Fire brigades need to know what is in a smoke-free but suspect building, station or tunnel before people enter. They want a small remote-controlled tracked reconnaissance robot with a stair tail and a camera mast. It carries their gas and radiation detectors ahead, pays out a tether where radio fails, and shows the way from a low and a raised view. It picks nothing up. Crews lift it from a vehicle, use it in rain and standing water, and rinse it afterwards.

It must carry hand-held detectors of various shapes and the brigade's own penlights, 14 mm in diameter and 118 mm long. Detectors, network and charger plug in by M12 connectors coded A, X and T. If the link fails, it must stop and stay put on a slope. Batteries are changed without opening the electronics. The mast folds by hand for transport.

The maker builds special vehicles. It has machining, sheet-metal, welding, printing and coating shops, and regular suppliers of castings, forgings, mouldings, extrusions, rubber, electronics and drives.

| Target or limit | Value |
|---|---|
| Yearly volume | 30 |
| Mass without detectors and tether | 18 kg |
| Length, width, height when driving on a flat floor | at most 700 × 450 × 600 mm |
| Payload | 3 kg detectors, 2 kg tether |
| Speed on the flat | at least 3.5 km/h |
| Running time | 2 h at a mean 80 W |
| Slopes | 35°, loaded |
| Stairs | 180 mm risers, 280 mm goings; stopped escalators at 30° with 205 mm risers |
| Raised lens above a flat floor | at least 350 mm |
| Drop | off a 150 mm kerb, loaded |
| Protection | IP67 |
| Build cost | €15,000, with at most €500 of first-year tooling in each robot |

The designer's answer:

**What stairs and kerbs ask**

My parts add up to about 20.9 kg, so I calculate with 25.9 kg loaded, or 254 N. A 35° slope then pulls back with 254 × sin 35° = 146 N. For the kerb I take four times the loaded weight, about 1,000 N, on one wheel of the base.

Nosings on the given stairs lie √(180² + 280²) = 333 mm apart, and on the escalator 205/sin 30° = 410 mm. A base that fits a 700 mm robot with a tail is shorter than that. The tail must therefore bear on the step below, and push with a motor.

**Six wheels, four belts**

Each side has a front, a middle and a tail wheel. A wide belt joins the first two and a narrow one the last two. Sprockets with ten teeth on a 60 mm pitch radius give a rib pitch of 37.7 mm. With 23 and 22 ribs, the axles stand 245 and 226 mm apart. With the tail 40° down, front and tail axles are 443 mm apart, which spans the escalator's nosings.

Tyres of 76 mm radius stand 2 mm proud of the main belt's ribs. The robot turns on wheels on a flat floor and climbs on belts. Plastic skids back the belts' lower runs where a step edge presses between the wheels.

Motors in the tail wheels would add about 1.8 kg. Instead, the middle wheel's rim is toothed and drives the tail belt.

**Where two long motors go**

A gearmotor with brake is 140 mm long. Spindle, belt, wheel and fender take 136 mm on each side, so a 450 mm robot leaves 178 mm for the hull. Two motors end to end need 280 mm. Staggered, they fit, but one takes the place of the tail's hinge or needs a chain.

I put each motor inside a hollow spindle within its front pulley. The hull shrinks to 122 mm, and the robot is 394 mm wide over its fenders.

Each drive needs 146 × 0.076/2 = 5.5 N·m on the slope. The 24 V, 120 W motor with its 43:1 reducer gives 6 N·m continuously and 12 N·m at peak. At 140 rpm the wheels run at 4.0 km/h. The spring brakes hold 2 × 0.4 × 43 = 34 N·m, or 450 N at the tyres.

Landing loads must not reach the reducer. The pulley runs on two 55 × 72 × 9 bearings, 42 mm apart, and four pins in soft bushes pass torque only. With 1,000 N at the tyre, the drive spindle's 50/43.5 mm waist sees 112 N·m, or 21 MPa. Aluminium 6061-T6 carries that easily.

**A tail that gives way**

The loaded tail and mast weigh about 6.3 kg. With their centre about 0.18 m from the hinge, holding them level takes 6.3 × 9.81 × 0.18 = 11 N·m. For work on slopes I estimate up to 15.5 N·m, still to be tested. The lift motor, in the right middle spindle, gives 15 N·m rated and 22 N·m at peak, and its brake holds 0.4 × 156 = 62 N·m.

A rigid link would pass a landing into a reducer that bears 45 N·m momentarily. A tolerance ring between motor and shaft therefore slips at 38 N·m ± 10 %. That is over twice the working load and still below the reducer's limit. The encoder reads the shaft beyond the ring, so a slip doesn't lose the angle. Lugs on the tail arm stop it at 47° down and 38° up, just past the working range of 45° and 35°.

**Tight belts without sliding axles**

A slotted axle can go askew. Each drive spindle stands in the hull on a 2 mm eccentric instead, and so does each tail axle in its frame. The belts slide on slack with their pulleys or wheels and are tightened by turning. Index screws lock the spindles, and slit clamps lock the tail axles.

**Power in the belt loops**

Batteries in the hull would mean opening the lid in the field. Two pods fill the empty loops of the wide belts, each with a 101 Wh pack on a coaxial plug behind a screwed cap. Packs of 18650 cells with 3.1 Ah would hold 156 Wh together and fall just short of two hours, so each has seven power cells of size 21700 and 4 Ah. Three abreast measure up to 65 mm, in a 68 mm bore, and the 84 mm cap still passes through the 93 mm between the tyres. A vent on each pod releases gas from a failing cell. The packs are never joined; each feeds its own fused motor rail.

Three driver boards lie on ledges just above the hull floor. The computer stands over two of them and the power board over the computer, where its fuses are reached. The main switch, or loss of the link, cuts the motor and brake rails, and the spring brakes close.

**Two views and a deck**

The front head tilts on a friction yoke. The upper head sits between two cranked plates that rise from the tail. Two detent pins lock the mast upright, and friction discs hold it elsewhere. A motorised mast would add mass for a setting made once per mission.

The detector deck is 3 mm 5052 sheet with bent-up holders and straps, so it takes instruments of any shape. With 1.5 kg on each wing and four times gravity, the moment at the screw line is 59 N × 93 mm = 5.5 N·m. That gives 78 MPa between the holes. All 3 kg on one wing would double it to 156 MPa. The sheet typically yields at about 190 MPa, but ASTM B209 guarantees only 160 MPa, so that load isn't shown to be safe: it must be split between the wings, or the deck made thicker.

**What thirty a year pays for**

I allow €4,000 for a rubber mould. Three of them, for the tyre and two belts, cost €400 per robot in the first year. One injection mould at €10,000 would add €333 and break the tooling limit. Head shells, fenders, wheel caps and tail skids are therefore sintered from PA12.

Hull and lid are milled from 6061 blocks. A casting needs patterns and still needs every bore and sealing face machined; a welded box would distort round the bores. Spindles, pulleys and wheels are turned and milled. Frame plates, mast and deck are laser-cut 5052, with brake bends that suit standard tools. Bearings, gearmotors, cameras, radio and connectors are bought.

**Cables across moving joints**

The drive leads stand as loops in the hull, because their motors turn with the eccentrics. Leads from the lid have hairpins, so it lifts 150 mm before they are unplugged. The mast's cable makes a 340 mm arch from lid to tail, where the lower stop needs 300 mm. Clips keep it off the track, and a 255 mm loop lets the upper head pitch.

**Order of building and service**

The tail arm, shaft and lift go into the hull first. Spindles, tail frame, belts with pulleys, pods and wheels follow. The belts are tightened, then the boards are stacked, each plugged in before the next covers it. Lid, deck, heads and mast close the job. The tail clamps' screws are reached from above with the wheels on.

**Check against the brief**

- **Mass:** missed, about 20.9 kg by estimate. The milled hull and solid running gear are the price of stiffness and sealing, and the 21700 cells with their wider pods take 0.4 kg more than 18650 cells would. I ask the buyer whether crews can accept that. If not, 2.9 kg must come out of the whole robot, with new strength sums, because hull, spindles, wheels and pulleys weigh only about 7 kg together.
- **Size:** met. Length is 623 mm with the tail level, width 394 mm, and height 531 mm with the tail and upper head at their worst angles. On stairs, with the tail 40° down, the leaning mast can bring the length to 744 mm.
- **Payload:** met on drive torque, and on deck strength with 1.5 kg on each wing, at 78 MPa against 160 MPa. All 3 kg on one wing stays open. The lift's estimated worst load is 0.5 N·m above its continuous rating, so its heating is to be tested.
- **Speed:** met, 4.0 km/h.
- **Running time:** met with new, evenly drained packs; 2 × 25.2 V × 4 Ah = 202 Wh, and 202 Wh/80 W = 2.5 h. For two hours neither pack may give more than 101 Wh/2 h = 50 W, so the split is to be measured. The power cells also bear the motors' 18 A peaks.
- **35° slope:** met on brakes and peak torque. Belt losses may use up the 0.5 N·m of continuous torque that is left, so these and grip are to be tested. If they do, a reducer of up to 49:1 still gives 3.5 km/h.
- **Stairs:** to be tested. The front axle is below the riser's edge, so the lugs must climb its face. I estimate that the centre of mass passes the nosing by 40 mm on 180 mm risers, but only by 25 mm on 205 mm.
- **Raised lens:** met, 355 mm at the worst tail and head angles.
- **Kerb:** to be tested, above all a landing that drives the tail onto its stop. My factor of four is assumed; the drop must measure it, and the spindle and deck sums follow it.
- **IP67:** to be tested on hull, pods and spindles. The heads are drained covers over sealed units. IP67 doesn't cover water jets, so rinsing with a hose needs its own test.
- **Stop on link loss:** to be tested; the brakes have three times the force needed.
- **Battery change:** met through the pod caps.
- **Lifting and tether:** not shown. The model has no carrying handles yet, and they must be added. Whether the tether pays out freely from basket and horns is to be tested.
- **Mast fold:** met by drawing two pins; the upper head must first be in its normal pitch or further down.
- **Detectors, penlights and plugs:** met by straps, 14 mm saddles and M12 sockets coded A, X and T. There is only one A socket, so two wired detectors need a splitter, which isn't among the model's parts yet.
- **Cost:** not costed; quotes must be summed against the €15,000 before release. Printed nylon, cut sheet and only three moulds serve it. Tooling is €400 of the €500 by my allowance, which the mould maker has yet to confirm.

Three weak spots remain. The tail's estimated worst load is slightly above the lift's continuous rating; its duty cycle must be worked out, and if the motor overheats, the tail must get lighter or the gearmotor stronger. The arm's ribs come within 5 mm of hull and lid at the upper stop, and the tail's cheek plates within 3 mm of the lid's rear corners; both can nip a finger. To leave the 25 mm that ISO 13854 gives for fingers, the upper stop must come down to about 20°, because the arm's blade closes on the lid's rear edge too. The arm's front and ribs must also be cut back, and the cheek plates' front edges moved back with their tether horns; how much of each, and how far the tail must still rise on stairs, has to be worked out. The driver boards' blind holes leave about 1 mm of hull floor under the drill point; their core holes must become shallower, with threads cut by a bottoming tap.

**A tail that still nips**

The model that follows still has the narrow gaps at the tail's arm and cheek plates and the full 20.9 kg, and it lacks carrying handles. The tail and the missing handles hold up release; the mass does so until the buyer accepts it or it is down to 18 kg.

design.py (build123d, millimetres) builds the pieces and their assembly, and ends with product, the parts list, where each made piece names the folder of its shop programs. Its other words: bodies: what moves as one, the first standing still; joins: how the copies of a body hold; joints: a tree, each at 0 in the pose drawn; stops: copies that meet at the end of a range; couples: gears, screws, belts and cables; rolls: how it runs on the floor; cables: drawn only; order: each copy with the way it comes from, and how far; show: about six seconds of the product at work; along: threaded on before the wire is fixed; bends: pressed aside as the other moves; yearly: how many are made in a year; spec: the ratings, loads, sizes and flows of such a product; drives: what moves each axis; tools: tool points with their payload. Part 1 of 5:

FILE: design.py
"""FRIGO-M reconnaissance crawler with its stair tail.

x is the robot's left, y its rear, z up; the middle axle lies over the origin.
Pieces on an axle are built along z, which is the distance from the robot's centre plane.
Pieces of the tail are built about the middle axle, with the tail level.
"""
import math
from collections import Counter, namedtuple
from contextlib import contextmanager

from build123d import *


SIDES = (1, -1)
SIDE_NAME = {1: "left", -1: "right"}
UP, DOWN, REAR, FRONT = (0, 0, 1), (0, 0, -1), (0, 1, 0), (0, -1, 0)
ON = (Align.CENTER, Align.CENTER, Align.MIN)
PITCH = {3: 0.5, 4: 0.7, 5: 0.8, 6: 1, 12: 1.5}  # ISO 261
CLEAR = {3: 3.4, 4: 4.5, 5: 5.5, 6: 6.6}  # ISO 273, medium
PILOT_HOLE = 2.3  # for 2.9 tapping screws in nylon
LEAD_IN, EDGE_BREAK = 0.5, 0.3  # cut edges that a hand meets are broken, by chamfer mill, tumbler or brush
RING_GRIP, MAIN_RING_GRIP, SHAFT_PLAY = 0.02, 0.03, 0.01  # a bearing is pressed into its housing (N7) and slides on its shaft (g6)
Holes = namedtuple("Holes", "name at along d depth tap through", defaults=(False, False))
Bend = namedtuple("Bend", "start end angle radius")


def sin(a):
    return math.sin(math.radians(a))


def cos(a):
    return math.cos(math.radians(a))


def ring_of(count, diameter, first=0):
    """Points on a bolt circle."""
    return [(diameter / 2 * cos(a), diameter / 2 * sin(a)) for a in (first + k * 360 / count for k in range(count))]


def both(half):
    """A whole outline from its +x half."""
    return [*half, *((-x, *rest) for x, *rest in reversed(half))]


# Running gear
WHEEL_R = 76
AXLE_Z = WHEEL_R
SPROCKET_R, SPROCKET_TEETH = 60, 10  # the pitch circle, on which the belts' cords lie
CORD_T, CORD_COVER, CORD_PIN_D = 1.2, 1, 1.5  # the rubber between cords and drum, and the pins that hold the cords in the mould
DRUM_R = SPROCKET_R - CORD_T / 2 - CORD_COVER
TOOTH_W, TOOTH_H, TOOTH_ROOT_R = 4, 4, 2.2
TOOTH_FOOT_R = DRUM_R + 0.02
BELT_PITCH = 2 * math.pi * SPROCKET_R / SPROCKET_TEETH
MAIN_RIBS, TAIL_RIBS = 23, 22
WHEELBASE = (MAIN_RIBS - SPROCKET_TEETH) / 2 * BELT_PITCH
TAIL_LENGTH = (TAIL_RIBS - SPROCKET_TEETH) / 2 * BELT_PITCH
FRONT_Y = -WHEELBASE
BELT_BACK, RIB_FOOT, RIB_TOP, POCKET_PLAY = 2, 11, 5, 0.4  # the back and the ribs' heights count from the pitch line
MAIN_BELT_X, MAIN_RIB_H = (68, 140), 14
TAIL_BELT_X, TAIL_RIB_H = (142, 166), 11
MAIN_CORD, TAIL_CORD = (40, 84), (7, 150.5)  # the ply's width and where it begins
PULLEY_X, PULLEY_WALL, WHEEL_WALL = (69, 139), 2, 2.5
PULLEY_TEETH_X = ((72, 82), (126, 136))
PULLEY_WEB_X, PULLEY_HUB_R, PULLEY_LOBE_R = (100, 104), 39, 44
WHEEL_X, FRONT_TEETH_X, WHEEL_WEB_X = (142, 189), ((147, 161),), (168, 172)
WHEEL_TEETH_X = ((144, 149), (159, 164))  # under the tail belt's edges
WHEEL_SCREWS, SPIGOT_H, SPIGOT_WALL = ring_of(5, 80, 90), 2, 3
HUB_SCREWS, HUB_PILOT_D, HUB_FLANGE_D = ring_of(4, 44), 32, 54
COUPLING_PINS, COUPLING_PIN, COUPLING_BUSH = ring_of(4, 52, 45), (5, 10), (9, 12, 1)  # the bush's body, flange and flange thickness
COUPLING_PIN_GRIP = 0.02  # the undersize reamer for a pressed ISO 2338 m6 pin
TYRE_X, TYRE_SEAT_R, TYRE_BASE_R, TYRE_LUGS, LUG_FOOT, LUG_TOP, LUG_SHOULDER = (168, 189), 60, 67, 20, 12, 9, 3
CAP_R, CAP_FACE_X, DISH_R, DISH_X, CAP_WALL, CAP_RIBS = 62, 195, 43, 181, 2, 6
CAP_SCREWS = ring_of(6, 104, 30)

# Spindles, bearings and gearmotors
MAIN_BEARING, TAIL_BEARING, PIVOT_BEARING = (55, 72, 9), (15, 28, 7), (25, 37, 7)  # ISO 15: 6811, 6902, 6805
MAIN_BEARING_X, TAIL_BEARING_X = (100, 142), (143, 160)
SPINDLE_PILOT_D, SPINDLE_BORE_D, SPINDLE_SHOULDER_D, SPINDLE_END_X, IDLER_END_X = 54, 49, 58, 157, 167
DRIVE_BORE_D, DRIVE_WAIST_D = 43.5, 50
ECCENTRIC, JOURNAL_D, JOURNAL_X, LAND_X = 2, 56, 43, 35  # turning a drive spindle 60 degrees either way changes its belt's path by 3.5
INDEX_X, INDEX_STEP, INDEX_STEPS, INDEX_SCREW_ANGLES, INDEX_SCREW_L, INDEX_DOG = 52, 15, 6, (0, 30), 10, (4, 3)  # ISO 4028 M6
LAND_ORING, LAND_GROOVE_D, LAND_GROOVE_X = (51.5, 1.5), 51.7, (37.5, 39.6)
FLANGE_R, FLANGE_X = 57, 66.5
SPINDLE_SCREWS = ring_of(6, 66, 30)
CIRCLIP_X, CIRCLIP_T, CIRCLIP_GROOVE_D = 151.1, 2, 52  # DIN 471, 55
ORING_D, ORING_CORD, ORING_GROOVE = 54, 1.5, (2.2, 1.2)
MOTOR_D, MOTOR_PILOT, MOTOR_SHAFT_D, MOTOR_SCREWS = 42, (25, 2.5), 12, ring_of(4, 35, 45)
GEARBOX_L, MOTOR_CAN_D = 70, 40  # three stages
DRIVE_FACE_X, DRIVE_LENGTH, DRIVE_SHAFT = 146, 140, 30
LIFT_FACE_X, LIFT_LENGTH, LIFT_SHAFT = 38, 126, 31  # behind the gearbox 36 of motor and 20 of brake
KEY_W, KEY_L, LIFT_KEY_L, KEY_SEAT, KEYWAY_TO = 4, 16, 25, 3.5, 7.8  # DIN 6885 A 4 x 4 on a 12 mm shaft
DRIVE_SEAL, PIVOT_SEAL = (12, 22, 7), (25, 33, 6)  # form AS of DIN 3760, with the sprung lip toward the water
SEAL_LEAD_IN, SEAL_LEAD_ANGLE, PIVOT_NOSE = 0.6, 30, (22.4, 4)  # the cones that lead a seal's case into its seat and its lip onto the shaft, DIN 3760
DRIVE_HUB_X, COUPLING_D, COUPLING_BOSS_D, SEALING_WASHER = (162, 176), 62, 26, (4.1, 7.2, 1)
CLUTCH_RING, CLUTCH_RING_X, CLUTCH_X, CLUTCH_FLOAT, CLUTCH_GRIP = (20, 22, 20), -29, (-35, -7), 0.2, 0.04  # a tolerance ring between the lift's gearmotor and the tail
PIVOT_COLLAR, PIVOT_FLATS, THRUST_RING = (28, 1.5), 26, (22, 27, 2.5)  # the ring leaves the collar 0.3 of end play
MAGNET, MAGNET_HOLDER = (6, 3), (16, 8)

# Hull and lid
HULL_HALF, NOSE_R, HULL_TOP, HULL_WALL, NOSE_SLOPE = 61, 37, 129, 3.5, 51
HULL_BOTTOM = AXLE_Z - NOSE_R
FLOOR_Z, LEDGE_Z, LEDGE_X, BAY_X, BAY_HALF = 42, 47.5, 35, 47, 18
ROOM_Y, ROOM_END_X, ROOM_CORNER_R, SPINDLE_BOSS_Y = (-226, -32), 48, 10.5, -212
FORK_HALF, FORK_Y, CHEEK_X, SHELF_Z, SHELF_X, SHELF_Y = 13, -27, 30, 106, 17, 27
PIVOT_SEAT_D, PIVOT_SEAT_X, PIVOT_SEAL_X, PIVOT_LIP_D = PIVOT_BEARING[1] - RING_GRIP, CHEEK_X - PIVOT_BEARING[2], 15, 28
MOUNT_SCREWS = ring_of(8, 48, 22.5)
NOSE_PLATE, NOSE_PLATE_R, NOSE_RECESS, NOSE_PLAY, NOSE_SCREW_X, NOSE_DIMPLE = (110, 33, 3), 3.5, 2.5, 0.2, 38, (18, 9, 1.8)
GASKET, GASKET_GAP, BOX_GASKET, BOX_GASKET_GAP = 1, 0.8, 2, 1.3  # each as cut and as squeezed
LID_Z, LID_TOP, LID_Y, LID_BROW_Y, LID_LIP, LID_ROOF, REAR_DECK_T = HULL_TOP + GASKET_GAP, 176, -239, -215, 1, 2.5, 4
BOX_Y, BOX_TOP, BOX_PLATE_T, BOX_OVERHANG = (-54, -6), 184, 3, 2
SCALLOP_D, SCALLOP_PITCH, SCALLOP_Y = 12, 26.5, -232
LOBE_X, LOBE_R = 55.5, 5.5
POD_Y, POD_SCREW_STEP = FRONT_Y / 2, 16
LOBE_Y = (-180, POD_Y - POD_SCREW_STEP, POD_Y + POD_SCREW_STEP, -67)
FRONT_LID_SCREWS = [(k * SCALLOP_PITCH, SCALLOP_Y) for k in range(-2, 3)]
SIDE_LID_SCREWS = [(s * LOBE_X, y) for s in SIDES for y in LOBE_Y]
REAR_LID_SCREWS = [(s * x, y) for s in SIDES for x, y in ((LOBE_X, 0), (LOBE_X, 32), (19, 32))]
BOX_SCREWS = [(s * 56, y) for s in SIDES for y in (BOX_Y[0] + 5, BOX_Y[1] - 5)]
SOCKET_D = 16  # M12 sockets to IEC 61076-2-101 (A), -109 (X) and -111 (T), with M16 x 1.5 in the panel
REAR_SOCKETS = [(s * 31, 13) for s in SIDES]
BOX_SOCKET, MAIN_SWITCH, MAST_SOCKET = (-30, -30), (19, -30), (43, -30)
HEAD_SOCKET, BREATHER, BREATHER_D = (-24, -129), (36, -158), 12  # behind and under the front head

# Battery pods inside the belt loops
POD_D, POD_BORE_D, POD_FLOOR_X, POD_END_X, POD_PILOT_D = 76, 68, 65, 162, 24
POD_FLANGE_D, POD_FLANGES_X, POD_THREAD_PITCH = 102, ((70, 73), (132, 137)), 1.5
POD_SCREWS = [(a * POD_SCREW_STEP, b * POD_SCREW_STEP) for a in SIDES for b in SIDES]
POD_CAP_D, POD_CAP_X, POD_CAP_EDGE_R, POD_CAP_SLOT = 84, (141, 166), 3, (12, 1.5)  # it passes between the tyres
POD_NECK_D, POD_NECK_X, CAP_ORING, CAP_GROOVE_D, CAP_GROOVE_X = 77, 151, (73, 2), 73.7, (142.2, 144.9)
POD_VENT_D, POD_VENT_X, VENT_BAND, VENT_SEAT_R = 12, 102, (82, 18), 40  # the vent is screwed into a flat on top of a band round the pod
PAD_T, BATTERY, PACK_RIB_D, PACK_RECESS = 8, (66, 91), 67.5, (44, 5)
PACK_PLUG_THREAD, PACK_PLUG, PACK_SOCKET_L = 12, (9, 16), 12
COVER_T, COVER_HALF, COVER_SCREWS = 3, 57, ring_of(4, 93, 45)
SKID_X, SKID_HALF, SKID_Z, SKID_SCREWS = (70, 137), 52, (0.5 - DRUM_R, -46), [(-38, -52), (38, -52)]

# Boards
BOARD_T, BOARD_W, BOARD_HOLE_X, BOARD_HOLE_INSET = 1.6, 90, 40, 4
DRIVER_L, DRIVER_Y = 52, (-180, -124, -68)
POWER_L, POWER_Y = DRIVER_L + DRIVER_Y[1] - DRIVER_Y[0], (DRIVER_Y[0] + DRIVER_Y[1]) / 2
STANDOFF_H, THERMAL_PAD, THERMAL_PAD_Y = 30, (50, 14, 6), -6
COMPUTER_Z = LEDGE_Z + BOARD_T + STANDOFF_H
POWER_Z = COMPUTER_Z + BOARD_T + STANDOFF_H  # on top, where its fuses and plugs are reached
BOARD_HOLE_D, XT30_PITCH, MOTOR_PLUG_PITCH = 3.2, 5, 4.2
DRIVER_PLUGS = {"supply": (-28, -20), "motor": (0, -19), "bus in": (26, 22), "bus out": (12.5, 22), "sensors": (-12, 22), "angle": (1, 22)}
POWER_PLUGS = {"left battery": (34, 30), "right battery": (-34, 30), "driver 1": (38, -8), "driver 2": (-38, -8), "driver 3": (-26, 48),
               "bus": (-8, 48), "switch": (8, 48), "charger": (24, 48), "computer": (14, -47)}
COMPUTER_PORTS = {"detectors": (-28, 43), "tether": (-12, 43), "front camera": (6, 43), "mast": (24, 43), "supply": (14, -47)}

# Detector deck
DECK_T, DECK_Y, DECK_HALF, DECK_DROP = 3, (-116, -60), 76, 17
WING_TIP, WING_SWEEP, WING_EDGE, WING_HOLE_D = (176, -160), 27, 121, 11
TALL_HOLDER, LOW_HOLDER = (30, 92), (6, 118)  # along the wing's edge
WING_RELIEF, WING_RELIEF_R = 0.6, 0.5  # the edge stands back from a holder's bend, so that the corner between them is round
STRAP_W, STRAP_T, TALL_STRAPS_H, LOW_STRAP_H = 20, 1.5, (32, 92), 24

# Front head, about its pivot
FRONT_HEAD_AT, FRONT_HEAD_PITCH, FRONT_HEAD_RANGE = (0, -182, 230), 11, (-45, 20)
FRONT_HEAD_HALF, BARREL_R, BARREL_HALF, FRONT_FACE_Y, FRONT_SPLIT_Z, FRONT_LENS_Z, FRONT_WINDOW_D = 88, 41, 72, -68, -20, 9, 30
FRONT_TORCH = (40.5, -23, 55)
GRILLE_PITCH, GRILLE_CELL, SCOOP_D, SCOOP_AT, RELIEF = 3, 1.8, 36, (2, 16), 1  # panels, grilles and scoops are one relief deep
SHELL_WALL, WINDOW_T = 2.5, 2
SHELL_TOP_SCREWS, SHELL_REAR_SCREWS, SHELL_POST_Z = [(s * 60, -42) for s in SIDES], [(s * 48, -10) for s in SIDES], 34
YOKE_T, YOKE_HALF, YOKE_W, YOKE_SCREW_X = 3, 26, 24, 11
YOKE_SPRINGS, YOKE_WASHER = 3, (5.3, 15, 1.2)  # nested, 900 N a side, so that the head keeps its aim in a fall
CAMERA, CAMERA_LENS, CAMERA_SCREWS = (30, 30, 30), (22, 12), [(-10, 0), (10, 0)]
TORCH_D, TORCH_HEAD, TORCH_AHEAD, TORCH_L, SADDLE_SCREW_X, SADDLE_W = 14, (19, 30), 57, 118, 16, 16

# Tail
TAIL_RAISED, TAIL_RANGE = 20, (-45, 35)  # from level
ARM_BLADE_HALF, ARM_HALF, ARM_HUB_R, ARM_DECK_Z, ARM_SCREW_X, ARM_GROOVE, ARM_PIN_D = 12, 42, 20, 12, 26, 20, 6
ARM_STOPS = (TAIL_RANGE[0] - 2, TAIL_RANGE[1] + 3)  # past each end of the range a lug lands on the fork's end wall
ARM_LUG_HALF, ARM_LUGS_Z = 2.5, ((-6, -14), (8, 17))  # how far under and over the axle they land
BAR_AT, BAR_D, BAR_SCREW_STEP, BAR_PIN_STEP, BAR_PIN_D = (90, -8), 22, 6, 7, 4
TUBE_AT, TUBE_D, TUBE_WALL, PLUG_L = (260, -8), 30, 2, 14
PLATE_X, PLATE_T, TAIL_AXLE_D, SPACER, AXLE_WASHER = 130, 3, 22, (19, 10), (6.4, 18, 1.6)
AXLE_AT, AXLE_SPIGOT_D, AXLE_SHOULDER_D, AXLE_END_PLAY, TOMMY_HOLE = (TAIL_LENGTH, -ECCENTRIC), 12, 17, 0.3, (5, 100)  # each tail axle is an eccentric too
CLAMP_T, CLAMP_R, CLAMP_EAR, CLAMP_SLIT, PINCH_Y, CLAMP_SCREWS = 8, 15, (21, 10), 2, 16, [(-19, -7), (-19, 7)]
TAIL_SKID_Y, TAIL_SKID_HALF, TAIL_SKID_T, TAIL_SKID_SCREWS = 124, 52, 6, [(-26, -34), (26, -34)]
STAY_HALF, STAY_Z, STAY_SCREWS = 14, (-24, -18), [(186, e * 8) for e in SIDES]  # from the tail skid to the fender's skirt
CHEEK_PLATE_X, HORN_Z, HORN_L, HORN_HOLE = 62, 62, 26, (4, 7)
BASKET_T, BASKET_Y, BASKET_Z, BASKET_SIDE_END, BASKET_SCREWS = 2, (108, 240), (-30, 14), 216, [(122, 5), (204, 5)]
FENDER_TOP, FENDER_WALL, FENDER_X, FENDER_Y, FENDER_SCREWS = 85, 3, (138, 197), (68, 228), [(146, 95), (146, 175)]
SKIRT_X, FENDER_RIB_PITCH = 192, 7
BRACKET_T, BRACKET_Y, BRACKET_SCREWS = 2, (86, 184), [(97, 64), (125, 64)]

# Mast and upper head
MAST_PIVOT, MAST_T, MAST_W, MAST_END_R, MAST_RANGE = (112, 108), 3, 40, 24, (-90, 0)
MAST_KNEE, MAST_LEAN, MAST_CRANK, MAST_BEND_R, MAST_NECK = (-1, 129), 24, 60, 4, 40
FRICTION_T, MAST_GUIDE_R, HEAD_GUIDE_R = 1, 15, 12
LOCK_PIN_D, LOCK_PIN_GRIP, LOCK_PIN_AT, LOCK_HOLE_D, EAR_HOLES = 5, 8, (16, 0), 5.2, [(105, 73), (118, 74)]
MAST_CABLE_D, CLIP_T, CLIP_REACH, CLIPS_AT = 6.5, 0.8, 8, (-16, 27)  # below the knee, and up the slant
CHEEK_CLIP, PLATE_CLIP = (80, 48), (128, 47)  # they keep the mast's cable off the track
UPPER_HEAD_PITCH, UPPER_HEAD_RANGE = 8, (-45, 45)
UPPER_HALF, UPPER_NOSE_HALF, UPPER_FACE_Y, UPPER_SPLIT_Y, UPPER_BACK_Y, UPPER_BELLY_Z = 81, 34, -61, 46, 62, -28
UPPER_CHIN_Z, UPPER_CHIN_HALF, UPPER_CREASE = -44, 28, 2
UPPER_LENS_Z, UPPER_WINDOW_D, UPPER_FACE_SCREWS = 9, 35, [(-27, -7), (27, -7)]
UPPER_TORCH = (54.5, 5, 42)
UPPER_BACK_SCREWS = [(s * x, z) for s in SIDES for x, z in ((40, 16), (72, -8))]
EAR_T, EAR_Z, EAR_Y, EAR_SCREWS, AERIAL_AT, EAR_SLOT = 3, 15, 106, [(54, 3), (66, 3)], (84, 87), (60, 80)
RADIO_AT, RADIO = (56, 22), (44, 34, 13)
RADIO_INLET_X, HEAD_LOOP_R, HEAD_LOOP_Y, HEAD_LOOP_Z = 48, 32, 42, -56  # the mast's cable curls under the head's back into the radio
AERIAL_LEAD_X = {1: 58, -1: 54}  # all of the radio's leads lie inboard of the tail's left cheek, which the folded mast lowers them past


# Modelling helpers

def outline(points):
    """A face through (x, y) corners; a third number rounds that corner."""
    with BuildSketch(mode=Mode.PRIVATE) as face:
        with BuildLine():
            Polyline(*[p[:2] for p in points], close=True)
        make_face()
        for x, y, radius in (p for p in points if len(p) > 2):
            fillet(face.vertices().sort_by_distance((x, y, 0))[0], radius)
    return Sketch([f if f.normal_at().Z > 0 else -f for f in face.faces()])


def rounded_box(x0, x1, y0, y1, radius):
    return outline([(x0, y0, radius), (x1, y0, radius), (x1, y1, radius), (x0, y1, radius)])


def turned(profile, mode=Mode.ADD):
    """Revolves a closed (radius, z) profile about z."""
    revolve(Plane.XZ * outline(profile), Axis.Z, mode=mode)


def revolved(profile):
    with BuildPart(mode=Mode.PRIVATE) as part:
        turned(profile)
    return part.part


def across(face, x0, x1, mode=Mode.ADD):
    """Extrudes a side view (y, z) from x0 to x1."""
    extrude(Plane.YZ.offset(x0) * face, x1 - x0, dir=(1, 0, 0), mode=mode)


def along(face, y0, y1, mode=Mode.ADD):
    """Extrudes a front view (x, z) from y0 to y1."""
    extrude(Plane.XZ.offset(-y0) * face, y1 - y0, dir=REAR, mode=mode)


def upright(face, z0, z1, mode=Mode.ADD):
    """Extrudes a plan (x, y) from z0 to z1."""
    extrude(Plane.XY.offset(z0) * face, z1 - z0, dir=UP, mode=mode)


def rods(points, way, d, length, mode=Mode.ADD):
    with Locations(*[Plane(p, z_dir=way) for p in points]):
        Cylinder(d / 2, length, align=ON, mode=mode)


def lead_in(points, way, d, size=LEAD_IN, angle=45):
    with Locations(*[Plane(p, z_dir=way) for p in points]):
        Cone(d / 2 + size, d / 2, size * cos(angle) / sin(angle), align=ON, mode=Mode.SUBTRACT)


def core_depth(holes):
    """A blind thread's core hole runs three pitches deeper."""
    return holes.depth + (0 if holes.through else 3 * PITCH[holes.d])


def drill(*sets):
    for holes in sets:
        rods(holes.at, holes.along, holes.d, holes.depth, Mode.SUBTRACT)
        if holes.tap and not holes.through:
            rods(holes.at, holes.along, holes.d - PITCH[holes.d], core_depth(holes), Mode.SUBTRACT)


def level(points, z):
    return [(x, y, z) for x, y in points]


def k_factor(radius, t):
    return 0.38 if radius <= t else 0.43


def allowance(angle, radius, t):
    return math.radians(abs(angle)) * (radius + k_factor(radius, t) * t)


def fold(blank, t, base, bends):
    """Folds a flat blank on the brake."""
    zones = []
    for bend in bends:
        a, b, width = Vector(*bend.start), Vector(*bend.end), allowance(bend.angle, bend.radius, t)
        side = (b - a).normalized().cross(Vector(UP)) * width / 2
        zones.append((bend, a, b, side, Face(Wire.make_polygon([a - side, b - side, b + side, a + side]))))
    panels = blank.face().cut(*[zone[-1] for zone in zones]).faces()
    under = lambda point: min(panels, key=lambda panel: panel.distance_to(point))
    solids, todo = [], [(under(Vector(*base)), Location())]
    while todo:
        panel, place = todo.pop()
        solids.append(Solid.extrude(panel, (0, 0, t)).moved(place))
        for zone in list(zones):
            bend, a, b, side, _ = zone
            for out in (side, -side):
                if panel.distance_to((a + b) / 2 - out) < 1e-4:
                    zones.remove(zone)
                    rise = Vector(0, 0, t)
                    pivot = a - out + Vector(0, 0, t + bend.radius if bend.angle > 0 else -bend.radius)
                    axis = Axis(pivot, out.cross(Vector(0, 0, bend.angle)))
                    cut_edge = Face(Wire.make_polygon([a - out, b - out, b - out + rise, a - out + rise]))
                    solids.append(Solid.revolve(cut_edge, abs(bend.angle), axis).moved(place))
                    swing = Location(pivot) * Location((0, 0, 0), axis.direction, abs(bend.angle)) * Location(-pivot - out * 2)
                    todo.append((under((a + b) / 2 + out), place * swing))
                    break
    add(solids[0].fuse(*solids[1:], tol=1e-4).clean())


def cut_edges(sheet, t):
    """Where the two faces of a folded sheet meet what the laser cut. Its webs are wider than it is thick, so only under those faces the metal ends at t."""
    def is_sheet_face(face):
        at = face.closest_points(face.center())[0]
        return not sheet.is_inside(at - face.normal_at(at) * (t + 0.1))

    met = Counter(edge for face in sheet.faces() if is_sheet_face(face) for edge in face.edges())
    return [edge for edge, count in met.items() if count == 1]


def punch(points, d):
    with Locations(*points):
        Circle(d / 2, mode=Mode.SUBTRACT)


def arc_slot(centre, radius, first, last, width):
    """A guide slot whose ends are the stops of a screw 0.4 thinner than the slot."""
    short = math.degrees(0.2 / radius)
    with BuildLine(mode=Mode.PRIVATE) as path:
        CenterArc(centre, radius, first + short, last - first - 2 * short)
    SlotArc(path.edge(), width, mode=Mode.SUBTRACT)


# Running gear

def tooth_ring():
    """The sprocket teeth on their drum, one of them at the top."""
    with BuildSketch(mode=Mode.PRIVATE) as ring:
        with PolarLocations(DRUM_R, SPROCKET_TEETH, 90):
            Rectangle(3 * TOOTH_H, TOOTH_W)
        Circle(DRUM_R + TOOTH_H, mode=Mode.INTERSECT)
        Circle(TOOTH_FOOT_R)
        fillet([v for v in ring.vertices() if abs(Vector(v).length - TOOTH_FOOT_R) < 0.01 and abs(v.Y) > 1], TOOTH_ROOT_R)
    return ring.sketch


def rib_places(ribs, centres, phase):
    """Where the ribs stand on the belt's pitch line, clockwise from above the first axle; y points outward."""
    half_turn, places = math.pi * SPROCKET_R, []
    for k in range(ribs):
        back, s = divmod((k + phase) % ribs * BELT_PITCH, centres + half_turn)
        turn = -math.degrees(max(s - centres, 0) / SPROCKET_R)
        places.append(Pos(centres / 2, 0) * Rot(0, 0, 180 * back) * Pos(min(s, centres) - centres / 2, 0) * Rot(0, 0, turn) * Pos(0, SPROCKET_R))
    return places


def cord_ply(centres, width):
    """The tension cords lie buried on the pitch line. They shrink 0.3 % as the belt cools, which is its tension at the middle of the take-up."""
    with BuildPart(mode=Mode.PRIVATE) as ply:
        with BuildSketch():
            with Locations((centres / 2, 0)):
                SlotCenterToCenter(centres, 2 * SPROCKET_R + CORD_T)
                SlotCenterToCenter(centres, 2 * SPROCKET_R - CORD_T, mode=Mode.SUBTRACT)
        extrude(amount=width)
    return ply.part


def belt(ribs, centres, width_x, rib_h, teeth_x, cord, phase=0):
    """An endless belt with two drive pockets under each rib. They are open at the edges, where mud leaves them and the mould draws."""
    places = rib_places(ribs, centres, phase)
    rib = outline([(-RIB_FOOT / 2, 1), (RIB_FOOT / 2, 1), (RIB_FOOT / 2, BELT_BACK + 1), (RIB_TOP / 2, rib_h, 1), (-RIB_TOP / 2, rib_h, 1), (-RIB_FOOT / 2, BELT_BACK + 1)])
    half = TOOTH_W / 2 + POCKET_PLAY
    pocket = Pos(0, DRUM_R - SPROCKET_R) * outline(both([(half + TOOTH_ROOT_R, -1), (half + TOOTH_ROOT_R, 0), (half, TOOTH_ROOT_R), (half, TOOTH_H + POCKET_PLAY)]))
    with BuildPart() as part:
        with BuildSketch(Plane.XY.offset(width_x[0])):
            with Locations((centres / 2, 0)):
                SlotCenterToCenter(centres, 2 * (SPROCKET_R + BELT_BACK))
                SlotCenterToCenter(centres, 2 * DRUM_R, mode=Mode.SUBTRACT)
            with Locations(*places):
                add(rib)
        extrude(amount=width_x[1] - width_x[0])
        for x0, x1 in ((width_x[0], teeth_x[0][1]), (teeth_x[1][0], width_x[1])):
            upright(Sketch([pocket.face().moved(p) for p in places]), x0 - POCKET_PLAY, x1 + POCKET_PLAY, Mode.SUBTRACT)
        add(Pos(0, 0, cord[1]) * cord_ply(centres, cord[0]), mode=Mode.SUBTRACT)
        for x, way, length in ((width_x[0], UP, cord[1] - width_x[0]), (width_x[1], DOWN, width_x[1] - sum(cord))):
            rods([(p.position.X, p.position.Y, x) for p in places], way, CORD_PIN_D, length, Mode.SUBTRACT)
    return part.part


TOOTH_STEP = 360 / SPROCKET_TEETH
TAIL_BELT_PHASE = TAIL_RAISED / TOOTH_STEP - 0.5


def make_main_belt():
    return belt(MAIN_RIBS, WHEELBASE, MAIN_BELT_X, MAIN_RIB_H, PULLEY_TEETH_X, MAIN_CORD)


def make_tail_belt():
    return belt(TAIL_RIBS, TAIL_LENGTH, TAIL_BELT_X, TAIL_RIB_H, WHEEL_TEETH_X, TAIL_CORD, TAIL_BELT_PHASE)


def make_tyre():
    lug = outline([(TYRE_BASE_R - 1, -LUG_FOOT / 2), (WHEEL_R, -LUG_TOP / 2, 1), (WHEEL_R, LUG_TOP / 2, 1), (TYRE_BASE_R - 1, LUG_FOOT / 2)])
    with BuildPart() as part:
        with BuildSketch(Plane.XY.offset(TYRE_X[0])):
            Circle(TYRE_BASE_R)
            with PolarLocations(0, TYRE_LUGS):
                add(lug)
            Circle(TYRE_SEAT_R + 0.05, mode=Mode.SUBTRACT)
        extrude(amount=TYRE_X[1] - TYRE_X[0])
        step_r, step_x = WHEEL_R - LUG_SHOULDER, TYRE_X[1] - 2 * LUG_SHOULDER
        turned([(step_r, TYRE_X[1] + 1), (step_r, step_x), (WHEEL_R + 1, step_x - 2), (WHEEL_R + 1, TYRE_X[1] + 1)], Mode.SUBTRACT)  # each lug steps down at its outer end
    return part.part


def rim(ends, outer_r=DRUM_R):
    """The drum; a wheel's steps up to the tyre's seat."""
    step = [(DRUM_R, TYRE_X[0] - 1), (outer_r, TYRE_X[0] - 1)] * (outer_r > DRUM_R)
    return [(DRUM_R - LEAD_IN, ends[0]), (DRUM_R, ends[0] + LEAD_IN), *step, (outer_r, ends[1] - LEAD_IN), (outer_r - LEAD_IN, ends[1])]


def add_teeth(teeth_x):
    with BuildSketch(mode=Mode.PRIVATE) as teeth:
        with PolarLocations(DRUM_R + TOOTH_H - 1, SPROCKET_TEETH, 90):
            Rectangle(2 * TOOTH_H, TOOTH_W + 2 * TOOTH_ROOT_R - 1)
        add(tooth_ring(), mode=Mode.INTERSECT)
    for x0, x1 in teeth_x:
        upright(teeth.sketch, x0, x1)


RIM_R = DRUM_R - PULLEY_WALL
SEAT_R, SEAT_SHOULDER_R = (MAIN_BEARING[1] - MAIN_RING_GRIP) / 2, MAIN_BEARING[1] / 2 - 2
PULLEY_PROFILE = [
    (RIM_R, PULLEY_X[0]), *rim(PULLEY_X), (PULLEY_LOBE_R, PULLEY_X[1]), (PULLEY_LOBE_R, WHEEL_WEB_X[0]),
    (SEAT_R + LEAD_IN, WHEEL_WEB_X[0]), (SEAT_R, WHEEL_WEB_X[0] - LEAD_IN), (SEAT_R, MAIN_BEARING_X[1]), (SEAT_SHOULDER_R, MAIN_BEARING_X[1]),
    (SEAT_SHOULDER_R, MAIN_BEARING_X[0] + MAIN_BEARING[2]), (SEAT_R, MAIN_BEARING_X[0] + MAIN_BEARING[2]),
    (SEAT_R, PULLEY_WEB_X[0] + LEAD_IN), (SEAT_R + LEAD_IN, PULLEY_WEB_X[0]), (RIM_R, PULLEY_WEB_X[0])]
PULLEY_HOLES = [Holes("wheel screws", level(WHEEL_SCREWS, WHEEL_WEB_X[0]), DOWN, 4, 10, tap=True)]


def pulley_hub():
    """The hub, with a lobe for each wheel screw."""
    with BuildSketch(mode=Mode.PRIVATE) as hub:
        Circle(PULLEY_HUB_R)
        with Locations(*WHEEL_SCREWS):
            Circle(3.7)
        fillet([v for v in hub.vertices() if abs(Vector(v).length - PULLEY_HUB_R) < 0.01 and abs(v.Y) > 0.01], 6.5)
    return hub.sketch


def make_pulley():
    with BuildPart() as part:
        turned(PULLEY_PROFILE)
        with BuildSketch(Plane.XY.offset(PULLEY_WEB_X[1])):
            Circle(RIM_R)
            add(pulley_hub(), mode=Mode.SUBTRACT)
        extrude(amount=WHEEL_WEB_X[0] - PULLEY_WEB_X[1], mode=Mode.SUBTRACT)
        add_teeth(PULLEY_TEETH_X)
        drill(*PULLEY_HOLES)
    return part.part


BEARING_SPACER = (MAIN_BEARING[0] + 0.3, 59, MAIN_BEARING_X[1] - MAIN_BEARING_X[0] - MAIN_BEARING[2])  # between the inner rings


def spacer_profile(bore, outside, length, housing_r):
    """A rib keeps the spacer in the middle of its housing, so that the shaft finds it."""
    rib = [(r, length / 2 + z) for r, z in ((outside / 2, -1.5), (housing_r - 0.3, -1.5), (housing_r - 0.3, 1.5), (outside / 2, 1.5))]
    return [(bore / 2, 0), (outside / 2, 0), *rib, (outside / 2, length), (bore / 2, length)]


BEARING_SPACER_PROFILE = spacer_profile(*BEARING_SPACER, SEAT_SHOULDER_R)


def make_bearing_spacer():
    with BuildPart() as part:
        turned(BEARING_SPACER_PROFILE)
    return part.part


WHEEL_WEB_T = WHEEL_WEB_X[1] - WHEEL_WEB_X[0]
WHEEL_ROOM_R, TYRE_ROOM_R = DRUM_R - WHEEL_WALL, TYRE_SEAT_R - WHEEL_WALL
SPIGOT_R, SPIGOT_X = MAIN_BEARING[1] / 2 - 0.04, WHEEL_WEB_X[0] - SPIGOT_H  # it centres the wheel in the pulley's bearing seat
WHEEL_PROFILE = [
    (WHEEL_ROOM_R, WHEEL_X[0]), *rim(WHEEL_X, TYRE_SEAT_R), (TYRE_ROOM_R, WHEEL_X[1]), (TYRE_ROOM_R, WHEEL_WEB_X[1]), (HUB_PILOT_D / 2, WHEEL_WEB_X[1]),
    (HUB_PILOT_D / 2, WHEEL_WEB_X[0] + LEAD_IN), (HUB_PILOT_D / 2 + LEAD_IN, WHEEL_WEB_X[0]), (SPIGOT_R - SPIGOT_WALL, WHEEL_WEB_X[0]),
    (SPIGOT_R - SPIGOT_WALL, SPIGOT_X), (WHEEL_ROOM_R, SPIGOT_X)]
RIM_HOLES = [Holes("pulley screws", level(WHEEL_SCREWS, WHEEL_WEB_X[1]), DOWN, CLEAR[4], WHEEL_WEB_T, through=True),
             Holes("cap screws", level(CAP_SCREWS, WHEEL_WEB_X[1]), DOWN, 3, WHEEL_WEB_T, tap=True, through=True)]
WHEEL_HOLES = [*RIM_HOLES, Holes("hub screws", level(HUB_SCREWS, WHEEL_WEB_X[1]), DOWN, CLEAR[5], WHEEL_WEB_T, through=True)]
FRONT_WHEEL_HOLES = [*RIM_HOLES, Holes("coupling bushes", level(COUPLING_PINS, WHEEL_WEB_X[1]), DOWN, COUPLING_BUSH[0], WHEEL_WEB_T, through=True)]


def toothed_wheel(teeth_x, holes):
    with BuildPart() as part:
        turned(WHEEL_PROFILE)
        upright(disc_blank(2 * WHEEL_ROOM_R, 2 * SPIGOT_R), SPIGOT_X, WHEEL_WEB_X[0], Mode.SUBTRACT)
        add_teeth(teeth_x)
        drill(*holes)
    return part.part


def make_wheel():
    return toothed_wheel(WHEEL_TEETH_X, WHEEL_HOLES)


def make_front_wheel():
    return toothed_wheel(FRONT_TEETH_X, FRONT_WHEEL_HOLES)


CAP_SCREW_X = CAP_FACE_X - 2.5


def make_wheel_cap():
    back, boss_r = WHEEL_X[1] + 0.3, 9
    with BuildPart() as part:
        turned([(0, DISH_X), (boss_r, DISH_X), (DISH_R, CAP_FACE_X), (CAP_R, CAP_FACE_X, 2), (CAP_R, back), (CAP_R - CAP_WALL, back),
                (CAP_R - CAP_WALL, CAP_FACE_X - CAP_WALL), (DISH_R + 0.5, CAP_FACE_X - CAP_WALL), (boss_r + 0.5, DISH_X - CAP_WALL), (0, DISH_X - CAP_WALL)])
        spoke = outline([(0, DISH_X - 1), (boss_r, DISH_X - 1), (DISH_R, CAP_FACE_X - 1), (DISH_R - 2, CAP_FACE_X - 0.5), (boss_r, DISH_X + 4), (0, DISH_X + 4)])
        for k in range(CAP_RIBS):
            extrude(Rot(0, 0, k * 360 / CAP_RIBS) * (Plane.XZ * spoke), 1.5, both=True)
        rods([(0, 0, DISH_X - 1)], UP, 2 * boss_r - 4, 6)
        rods(level(CAP_SCREWS, WHEEL_WEB_X[1]), UP, 9, CAP_FACE_X - WHEEL_WEB_X[1] - 1)
        drill(Holes("screws", level(CAP_SCREWS, CAP_FACE_X), DOWN, CLEAR[3], 30), Holes("heads", level(CAP_SCREWS, CAP_SCREW_X), UP, 6.2, 5))
    return part.part


SPINDLE_START_X, CIRCLIP_END_X = HULL_HALF - 4, CIRCLIP_X + CIRCLIP_T + 0.15


def spindle_outside(end, waist=None):
    """From the flange's face on the hull to the spindle's end."""
    seat, groove, shoulder = (MAIN_BEARING[0] - 2 * SHAFT_PLAY) / 2, CIRCLIP_GROOVE_D / 2, SPINDLE_SHOULDER_D / 2
    neck = [(waist / 2, FLANGE_X), (waist / 2, SHOULDER_X), (shoulder, SHOULDER_X)] if waist else [(shoulder, FLANGE_X)]
    return [(NOSE_R + 1, HULL_HALF), (NOSE_R + 7, HULL_HALF + 2), (FLANGE_R - 1, FLANGE_X - 2.5), (FLANGE_R, FLANGE_X - 1.5), (FLANGE_R, FLANGE_X), *neck,
            (shoulder, MAIN_BEARING_X[0]), (seat, MAIN_BEARING_X[0]), (seat, CIRCLIP_X), (groove, CIRCLIP_X), (groove, CIRCLIP_END_X), (seat, CIRCLIP_END_X),
            (seat, end - 1), (seat - 1, end)]


SHOULDER_X, SEAL_X, PILOT_FLOOR_X, IDLER_FLOOR_X = MAIN_BEARING_X[0] - 3, SPINDLE_END_X - DRIVE_SEAL[2] - 0.3, DRIVE_FACE_X + MOTOR_PILOT[1] + 0.2, IDLER_END_X - 2
PILOT_R, JOURNAL_R = SPINDLE_PILOT_D / 2 - 0.02, JOURNAL_D / 2 - 0.02
DRIVE_SPINDLE_PROFILE = [
    (DRIVE_BORE_D / 2, HULL_HALF), *spindle_outside(SPINDLE_END_X, DRIVE_WAIST_D), (DRIVE_SEAL[1] / 2 + 0.3, SPINDLE_END_X), (DRIVE_SEAL[1] / 2, SPINDLE_END_X - 1),
    (DRIVE_SEAL[1] / 2, SEAL_X), (8, SEAL_X), (8, PILOT_FLOOR_X), (MOTOR_PILOT[0] / 2, PILOT_FLOOR_X), (MOTOR_PILOT[0] / 2, DRIVE_FACE_X), (DRIVE_BORE_D / 2, DRIVE_FACE_X)]
ECCENTRIC_PROFILE = [
    (0, LAND_X), (PILOT_R - LEAD_IN, LAND_X), (PILOT_R, LAND_X + LEAD_IN), (PILOT_R, LAND_GROOVE_X[0]), *[(LAND_GROOVE_D / 2, x) for x in LAND_GROOVE_X],
    (PILOT_R, LAND_GROOVE_X[1]), (PILOT_R, JOURNAL_X + LEAD_IN), (JOURNAL_R - LEAD_IN, JOURNAL_X + LEAD_IN), (JOURNAL_R, JOURNAL_X + 2 * LEAD_IN), (JOURNAL_R, HULL_HALF), (0, HULL_HALF)]
IDLER_SPINDLE_PROFILE = [
    (SPINDLE_BORE_D / 2 + LEAD_IN, SPINDLE_START_X), (PILOT_R - LEAD_IN, SPINDLE_START_X), (PILOT_R, SPINDLE_START_X + LEAD_IN), (PILOT_R, HULL_HALF),
    *spindle_outside(IDLER_END_X), (0, IDLER_END_X), (0, IDLER_FLOOR_X), (SPINDLE_BORE_D / 2, IDLER_FLOOR_X), (SPINDLE_BORE_D / 2, SPINDLE_START_X + LEAD_IN)]
SPINDLE_HOLES = [Holes("hull screws", level(SPINDLE_SCREWS, HULL_HALF), UP, CLEAR[4], FLANGE_X - HULL_HALF, through=True)]
MOTOR_HOLES = [Holes("gearmotor screws", level(MOTOR_SCREWS, SPINDLE_END_X), DOWN, CLEAR[4], SPINDLE_END_X - DRIVE_FACE_X, through=True)]
INDEX_HOLES = [Holes("index holes", [(JOURNAL_D / 2 * sin(a), -ECCENTRIC - JOURNAL_D / 2 * cos(a), INDEX_X)], (-sin(a), cos(a), 0), INDEX_DOG[0] + 0.1, INDEX_DOG[1] + 1)
               for a in (k * INDEX_STEP for k in range(-INDEX_STEPS, INDEX_STEPS + 1))]


def make_drive_spindle():
    """It stands in the hull on an eccentric. With its two index screws out, the braked wheel turns it until the belt is tight."""
    with BuildPart() as part:
        turned(DRIVE_SPINDLE_PROFILE)
        add(Pos(0, -ECCENTRIC) * revolved(ECCENTRIC_PROFILE))
        rods([(0, 0, LAND_X)], UP, DRIVE_BORE_D, HULL_HALF - LAND_X, Mode.SUBTRACT)
        lead_in([(0, 0, LAND_X)], UP, DRIVE_BORE_D)
        drill(*MOTOR_HOLES, *INDEX_HOLES)
    return part.part


def make_idler_spindle():
    with BuildPart() as part:
        turned(IDLER_SPINDLE_PROFILE)
        drill(*SPINDLE_HOLES)
    return part.part


def keyway(z0, z1):
    with Locations((0, 0, z0)):
        Box(KEYWAY_TO, KEY_W, z1 - z0, align=(Align.MIN, Align.CENTER, Align.MIN), mode=Mode.SUBTRACT)


HUB_PILOT_R, SHAFT_R = HUB_PILOT_D / 2 - 0.02, MOTOR_SHAFT_D / 2
COUPLING_X, HUB_SCREW_X = WHEEL_WEB_X[0] - COUPLING_BUSH[2], DRIVE_HUB_X[1] - 4.5
DRIVE_HUB_PROFILE = [
    (SHAFT_R + LEAD_IN, DRIVE_HUB_X[0]), (COUPLING_D / 2, DRIVE_HUB_X[0]), (COUPLING_D / 2, COUPLING_X), (COUPLING_BOSS_D / 2, COUPLING_X),
    (COUPLING_BOSS_D / 2, DRIVE_HUB_X[1] - LEAD_IN), (COUPLING_BOSS_D / 2 - LEAD_IN, DRIVE_HUB_X[1]), (SHAFT_R, DRIVE_HUB_X[1]), (SHAFT_R, DRIVE_HUB_X[0] + LEAD_IN)]
COUPLING_HOLES = Holes("coupling pins", level(COUPLING_PINS, DRIVE_HUB_X[0]), UP, COUPLING_PIN[0] - COUPLING_PIN_GRIP, COUPLING_X - DRIVE_HUB_X[0], through=True)
HUB_SET_SCREW = Holes("set screw", [(COUPLING_BOSS_D / 2, 0, HUB_SCREW_X)], (-1, 0, 0), 4, COUPLING_BOSS_D / 2 - KEYWAY_TO, tap=True, through=True)
HUB_HOLES = [Holes("wheel screws", level(HUB_SCREWS, WHEEL_WEB_X[0]), DOWN, 5, WHEEL_WEB_X[0] - DRIVE_HUB_X[0], tap=True, through=True)]


def make_drive_hub():
    """Its pins drive the wheel through soft bushes, so the gearbox takes torque only."""
    with BuildPart() as part:
        turned(DRIVE_HUB_PROFILE)
        keyway(*DRIVE_HUB_X)
        drill(COUPLING_HOLES, HUB_SET_SCREW)
    return part.part


TAIL_SEAT_R = (TAIL_BEARING[1] - RING_GRIP) / 2
TAIL_HUB_R, TAIL_LIP_R = 17, 12.5
TAIL_HUB_PROFILE = [
    (TAIL_SEAT_R + LEAD_IN, TAIL_BEARING_X[0]), (TAIL_HUB_R, TAIL_BEARING_X[0]), (TAIL_HUB_R, DRIVE_HUB_X[0]), (HUB_FLANGE_D / 2, DRIVE_HUB_X[0]),
    (HUB_FLANGE_D / 2, WHEEL_WEB_X[0]), (HUB_PILOT_R, WHEEL_WEB_X[0]), (HUB_PILOT_R, WHEEL_WEB_X[1] - LEAD_IN), (HUB_PILOT_R - LEAD_IN, WHEEL_WEB_X[1]),
    (TAIL_SEAT_R + LEAD_IN, WHEEL_WEB_X[1]), (TAIL_SEAT_R, WHEEL_WEB_X[1] - LEAD_IN), (TAIL_SEAT_R, TAIL_BEARING_X[1]), (TAIL_LIP_R, TAIL_BEARING_X[1]),
    (TAIL_LIP_R, TAIL_BEARING_X[0] + TAIL_BEARING[2]), (TAIL_SEAT_R, TAIL_BEARING_X[0] + TAIL_BEARING[2]), (TAIL_SEAT_R, TAIL_BEARING_X[0] + LEAD_IN)]


def make_tail_hub():
    with BuildPart() as part:
        turned(TAIL_HUB_PROFILE)
        drill(*HUB_HOLES)
    return part.part


# Hull and lid

NOSE_TANGENT = (FRONT_Y - NOSE_R * sin(NOSE_SLOPE), AXLE_Z + NOSE_R * cos(NOSE_SLOPE))
NOSE_LENGTH = (HULL_TOP - NOSE_TANGENT[1]) / sin(NOSE_SLOPE)
NOSE_TOP_Y = NOSE_TANGENT[0] + NOSE_LENGTH * cos(NOSE_SLOPE)
NOSE = Pos(0, *NOSE_TANGENT) * Rot(NOSE_SLOPE, 0, 0) * Pos(0, NOSE_LENGTH / 2, -NOSE_RECESS)  # the floor of the nose plate's recess
NOSE_SCREWS = [(s * NOSE_SCREW_X, 5) for s in SIDES]
ROOM_X, LOBE_ROOM_X, ECCENTRIC_Z = HULL_HALF - HULL_WALL, LOBE_X - LOBE_R, AXLE_Z - ECCENTRIC


def hull_side():
    with BuildSketch(mode=Mode.PRIVATE) as side:
        with BuildLine():
            Polyline((NOSE_R, AXLE_Z), (NOSE_R, HULL_TOP), (NOSE_TOP_Y, HULL_TOP), NOSE_TANGENT)
            ThreePointArc(NOSE_TANGENT, (FRONT_Y - NOSE_R, AXLE_Z), (FRONT_Y, HULL_BOTTOM))
            Line((FRONT_Y, HULL_BOTTOM), (0, HULL_BOTTOM))
            RadiusArc((0, HULL_BOTTOM), (NOSE_R, AXLE_Z), -NOSE_R)
        make_face()
    return side.sketch

def room(front):
    """A pocket between the screw lobes, with a bay out to the thin wall between each two of them."""
    bays = (LOBE_Y[:2], LOBE_Y[2:])
    side = [p for a, b in bays for p in ((LOBE_ROOM_X, a + 3, 3), (ROOM_X, a + 12, ROOM_CORNER_R), (ROOM_X, b - 12, ROOM_CORNER_R), (LOBE_ROOM_X, b - 3, 3))]
    return outline(both([*front, *side, (LOBE_ROOM_X, ROOM_Y[1], ROOM_CORNER_R)]))


def main_room():
    return room([(LOBE_ROOM_X, ROOM_Y[0], ROOM_CORNER_R)])


def lower_room():
    """Leaves a boss round each drive spindle's eccentric."""
    return room([(LAND_X, ROOM_Y[0], ROOM_CORNER_R), (LAND_X, SPINDLE_BOSS_Y, 1), (LOBE_ROOM_X, SPINDLE_BOSS_Y, ROOM_CORNER_R)])


def sump():
    """Leaves a ledge under each corner of the driver boards."""
    bays = [p for y in DRIVER_Y for p in ((LEDGE_X, y - BAY_HALF, 1), (BAY_X, y - BAY_HALF, ROOM_CORNER_R), (BAY_X, y + BAY_HALF, ROOM_CORNER_R), (LEDGE_X, y + BAY_HALF, 1))]
    return outline(both([(LEDGE_X, ROOM_Y[0], ROOM_CORNER_R), *bays, (LEDGE_X, ROOM_Y[1], ROOM_CORNER_R)]))


def shelf(s):
    """The shallow room over a cheek, under the rear sockets."""
    return rounded_box(s * SHELF_X, s * ROOM_END_X, ROOM_Y[1] - 14, SHELF_Y, 6.5)


def window(s):
    """Lets the leads of lift motor and encoder up from a cheek."""
    return rounded_box(s * (ROOM_END_X - 14), s * ROOM_END_X, -20, 20, 6.5)


def fork():
    return outline(both([(FORK_HALF, FORK_Y, ROOM_CORNER_R), (FORK_HALF, NOSE_R + 20)]))


def nose_outline(play=0):
    with BuildSketch(mode=Mode.PRIVATE) as plate:
        RectangleRounded(NOSE_PLATE[0] + 2 * play, NOSE_PLATE[1] + 2 * play, NOSE_PLATE_R + play)
    return plate.sketch


def board_holes(length):
    return [(s * BOARD_HOLE_X, e * (length / 2 - BOARD_HOLE_INSET)) for s in SIDES for e in SIDES]


def on_side(s, x, y, points):
    return [(s * x, y + a, AXLE_Z + b) for a, b in points]


def under_nose(angle, radius):
    """A point for each side, so far forward of straight down from the eccentrics' axis."""
    return [(s * INDEX_X, FRONT_Y - radius * sin(angle), ECCENTRIC_Z - radius * cos(angle)) for s in SIDES]


WINDOW_Z, INDEX_TOP_R = AXLE_Z + 16, JOURNAL_D / 2 - INDEX_DOG[1] + INDEX_SCREW_L
HULL_TOP_HOLES = [Holes("lid screws", level(FRONT_LID_SCREWS + REAR_LID_SCREWS, HULL_TOP), DOWN, 4, 9, tap=True),
                  Holes("long lid screws", level(SIDE_LID_SCREWS, HULL_TOP), DOWN, 4, 10, tap=True)]
HULL_SIDE_HOLES = {s: [Holes("spindle screws", on_side(s, HULL_HALF, 0, SPINDLE_SCREWS), (-s, 0, 0), 4, 7.6, tap=True),
                       Holes("pod screws", on_side(s, HULL_HALF, POD_Y, POD_SCREWS), (-s, 0, 0), 4, HULL_HALF - LOBE_ROOM_X, tap=True, through=True)] for s in SIDES}
HULL_JIG_HOLES = [Holes("board screws", [(x, y + at, LEDGE_Z) for at in DRIVER_Y for x, y in board_holes(DRIVER_L)], DOWN, 3, 5.2, tap=True),
                  Holes("nose plate screws", [tuple((NOSE * Pos(*p)).position) for p in NOSE_SCREWS], (0, sin(NOSE_SLOPE), -cos(NOSE_SLOPE)), 3, 5.6, tap=True),
                  *[Holes("mount screws", on_side(s, CHEEK_X, 0, MOUNT_SCREWS), (-s, 0, 0), 3, 9, tap=True) for s in SIDES],
                  *[Holes("index screws", under_nose(a, INDEX_TOP_R + 0.5), (0, sin(a), cos(a)), 6, INDEX_TOP_R + 1 - JOURNAL_D / 2, tap=True, through=True) for a in INDEX_SCREW_ANGLES]]


def make_hull():
    with BuildPart() as part:
        across(hull_side(), -HULL_HALF, HULL_HALF)
        upright(main_room(), SHELF_Z, HULL_TOP, Mode.SUBTRACT)
        upright(lower_room(), LEDGE_Z, HULL_TOP, Mode.SUBTRACT)
        upright(sump(), FLOOR_Z, HULL_TOP, Mode.SUBTRACT)
        upright(fork(), HULL_BOTTOM, HULL_TOP, Mode.SUBTRACT)
        extrude(NOSE * nose_outline(NOSE_PLAY), 2 * NOSE_RECESS, mode=Mode.SUBTRACT)
        rods([(-HULL_HALF, FRONT_Y, ECCENTRIC_Z)], (1, 0, 0), SPINDLE_PILOT_D, 2 * HULL_HALF, Mode.SUBTRACT)
        for s in SIDES:
            inward, at = (-s, 0, 0), lambda *ys: [(s * HULL_HALF, y, AXLE_Z) for y in ys]
            upright(shelf(s), SHELF_Z, HULL_TOP, Mode.SUBTRACT)
            upright(window(s), WINDOW_Z, HULL_TOP, Mode.SUBTRACT)
            for d, x in ((SPINDLE_PILOT_D, CHEEK_X), (PIVOT_SEAT_D, PIVOT_SEAT_X), (PIVOT_SEAL[1], PIVOT_SEAL_X), (PIVOT_LIP_D, 0)):
                rods(at(0), inward, d, HULL_HALF - x, Mode.SUBTRACT)
            rods(at(POD_Y), inward, POD_PILOT_D, HULL_HALF, Mode.SUBTRACT)
            lead_in(at(POD_Y), inward, POD_PILOT_D)
            lead_in([(s * CHEEK_X, 0, AXLE_Z)], inward, PIVOT_SEAT_D)
            lead_in([(s * PIVOT_SEAT_X, 0, AXLE_Z)], inward, PIVOT_SEAL[1], SEAL_LEAD_IN, SEAL_LEAD_ANGLE)
            rods([(s * HULL_HALF, FRONT_Y, ECCENTRIC_Z)], inward, JOURNAL_D, HULL_HALF - JOURNAL_X, Mode.SUBTRACT)
            for d, x in ((JOURNAL_D, HULL_HALF), (SPINDLE_PILOT_D, JOURNAL_X)):
                lead_in([(s * x, FRONT_Y, ECCENTRIC_Z)], inward, d)
            with BuildSketch(*[Plane(p, z_dir=inward) for p in at(POD_Y, 0)]):  # O-ring grooves
                Circle(ORING_D / 2 + ORING_GROOVE[0])
                Circle(ORING_D / 2, mode=Mode.SUBTRACT)
            extrude(amount=ORING_GROOVE[1], mode=Mode.SUBTRACT)
            drill(*HULL_SIDE_HOLES[s])
        drill(*HULL_TOP_HOLES, *HULL_JIG_HOLES)
    return part.part


def nose_dimples():
    with BuildSketch(mode=Mode.PRIVATE) as dimples:
        with Locations(*NOSE_SCREWS):
            SlotOverall(*NOSE_DIMPLE[:2])
    return dimples.sketch


NOSE_PLATE_HOLES = [Holes("screws", level(NOSE_SCREWS, NOSE_PLATE[2]), DOWN, CLEAR[3], NOSE_PLATE[2], through=True)]


def make_nose_plate():
    with BuildPart() as part:
        upright(nose_outline(), 0, NOSE_PLATE[2])
        upright(nose_dimples(), NOSE_PLATE[2] - NOSE_DIMPLE[2], NOSE_PLATE[2], Mode.SUBTRACT)
        drill(*NOSE_PLATE_HOLES)
    return part.part


def lid_plan():
    return outline(both([(HULL_HALF, LID_Y, 2), (HULL_HALF, NOSE_R, 2)]))


def lid_gasket_blank():
    with BuildSketch(mode=Mode.PRIVATE) as blank:
        add(lid_plan())
        add([main_room(), fork(), *[shelf(s) for s in SIDES]], mode=Mode.SUBTRACT)
        punch(FRONT_LID_SCREWS + SIDE_LID_SCREWS + REAR_LID_SCREWS, CLEAR[4])
    return blank.sketch


def make_lid_gasket():
    with BuildPart() as part:
        upright(lid_gasket_blank(), 0, GASKET)
    return part.part


def lid_room():
    """The room under the roof, with a lobe left at each side screw."""
    with BuildSketch(mode=Mode.PRIVATE) as inside:
        add(rounded_box(-ROOM_X, ROOM_X, LID_BROW_Y + 2, LOBE_Y[3] - 5, 8.5))
        punch([p for p in SIDE_LID_SCREWS if p[1] < LOBE_Y[3]], 9)
        fillet([v for v in inside.vertices() if abs(abs(v.X) - ROOM_X) < 0.01 and min(abs(v.Y - y) for y in LOBE_Y[:3]) < 6], 8.5)
    return inside.sketch


def lid_rear_room():
    return rounded_box(-ROOM_END_X, ROOM_END_X, LOBE_Y[3] - 25, ROOM_Y[1], 8.5)


def lid_brow_room():
    return rounded_box(-ROOM_X, ROOM_X, SCALLOP_Y + 9, LID_BROW_Y + 20, 8.5)


def box_opening():
    x, y0, y1 = BOX_SCREWS[0][0] - 4, BOX_Y[0] + 5, BOX_Y[1] - 5
    return outline(both([(x, y0, 6.5), (x + 3, (y0 + y1) / 2, 20), (x, y1, 6.5)]))


def lid_pads():
    """Metal left under the roof for the threads of the head's yoke."""
    with BuildSketch(mode=Mode.PRIVATE) as pads:
        with Locations(FRONT_HEAD_AT[:2]):
            SlotCenterToCenter(2 * YOKE_SCREW_X, 10)
    return pads.sketch


LID_PAD_Z, LID_STEP_Z, REAR_DECK_Z = LID_TOP - 12, LID_Z + 24, LID_Z + REAR_DECK_T
LID_HOLES = [Holes("side screws", level(SIDE_LID_SCREWS, LID_TOP), DOWN, CLEAR[4], LID_TOP - LID_Z, through=True),
             Holes("yoke screws", [(s * YOKE_SCREW_X, FRONT_HEAD_AT[1], LID_TOP) for s in SIDES], DOWN, 4, 6.2, tap=True),
             Holes("socket plate screws", level(BOX_SCREWS, BOX_TOP), DOWN, 3, 7, tap=True),
             Holes("camera socket", level([HEAD_SOCKET], LID_TOP), DOWN, SOCKET_D + 0.2, LID_ROOF, through=True),
             Holes("breather", level([BREATHER], LID_TOP), DOWN, BREATHER_D + 0.2, LID_ROOF, through=True)]
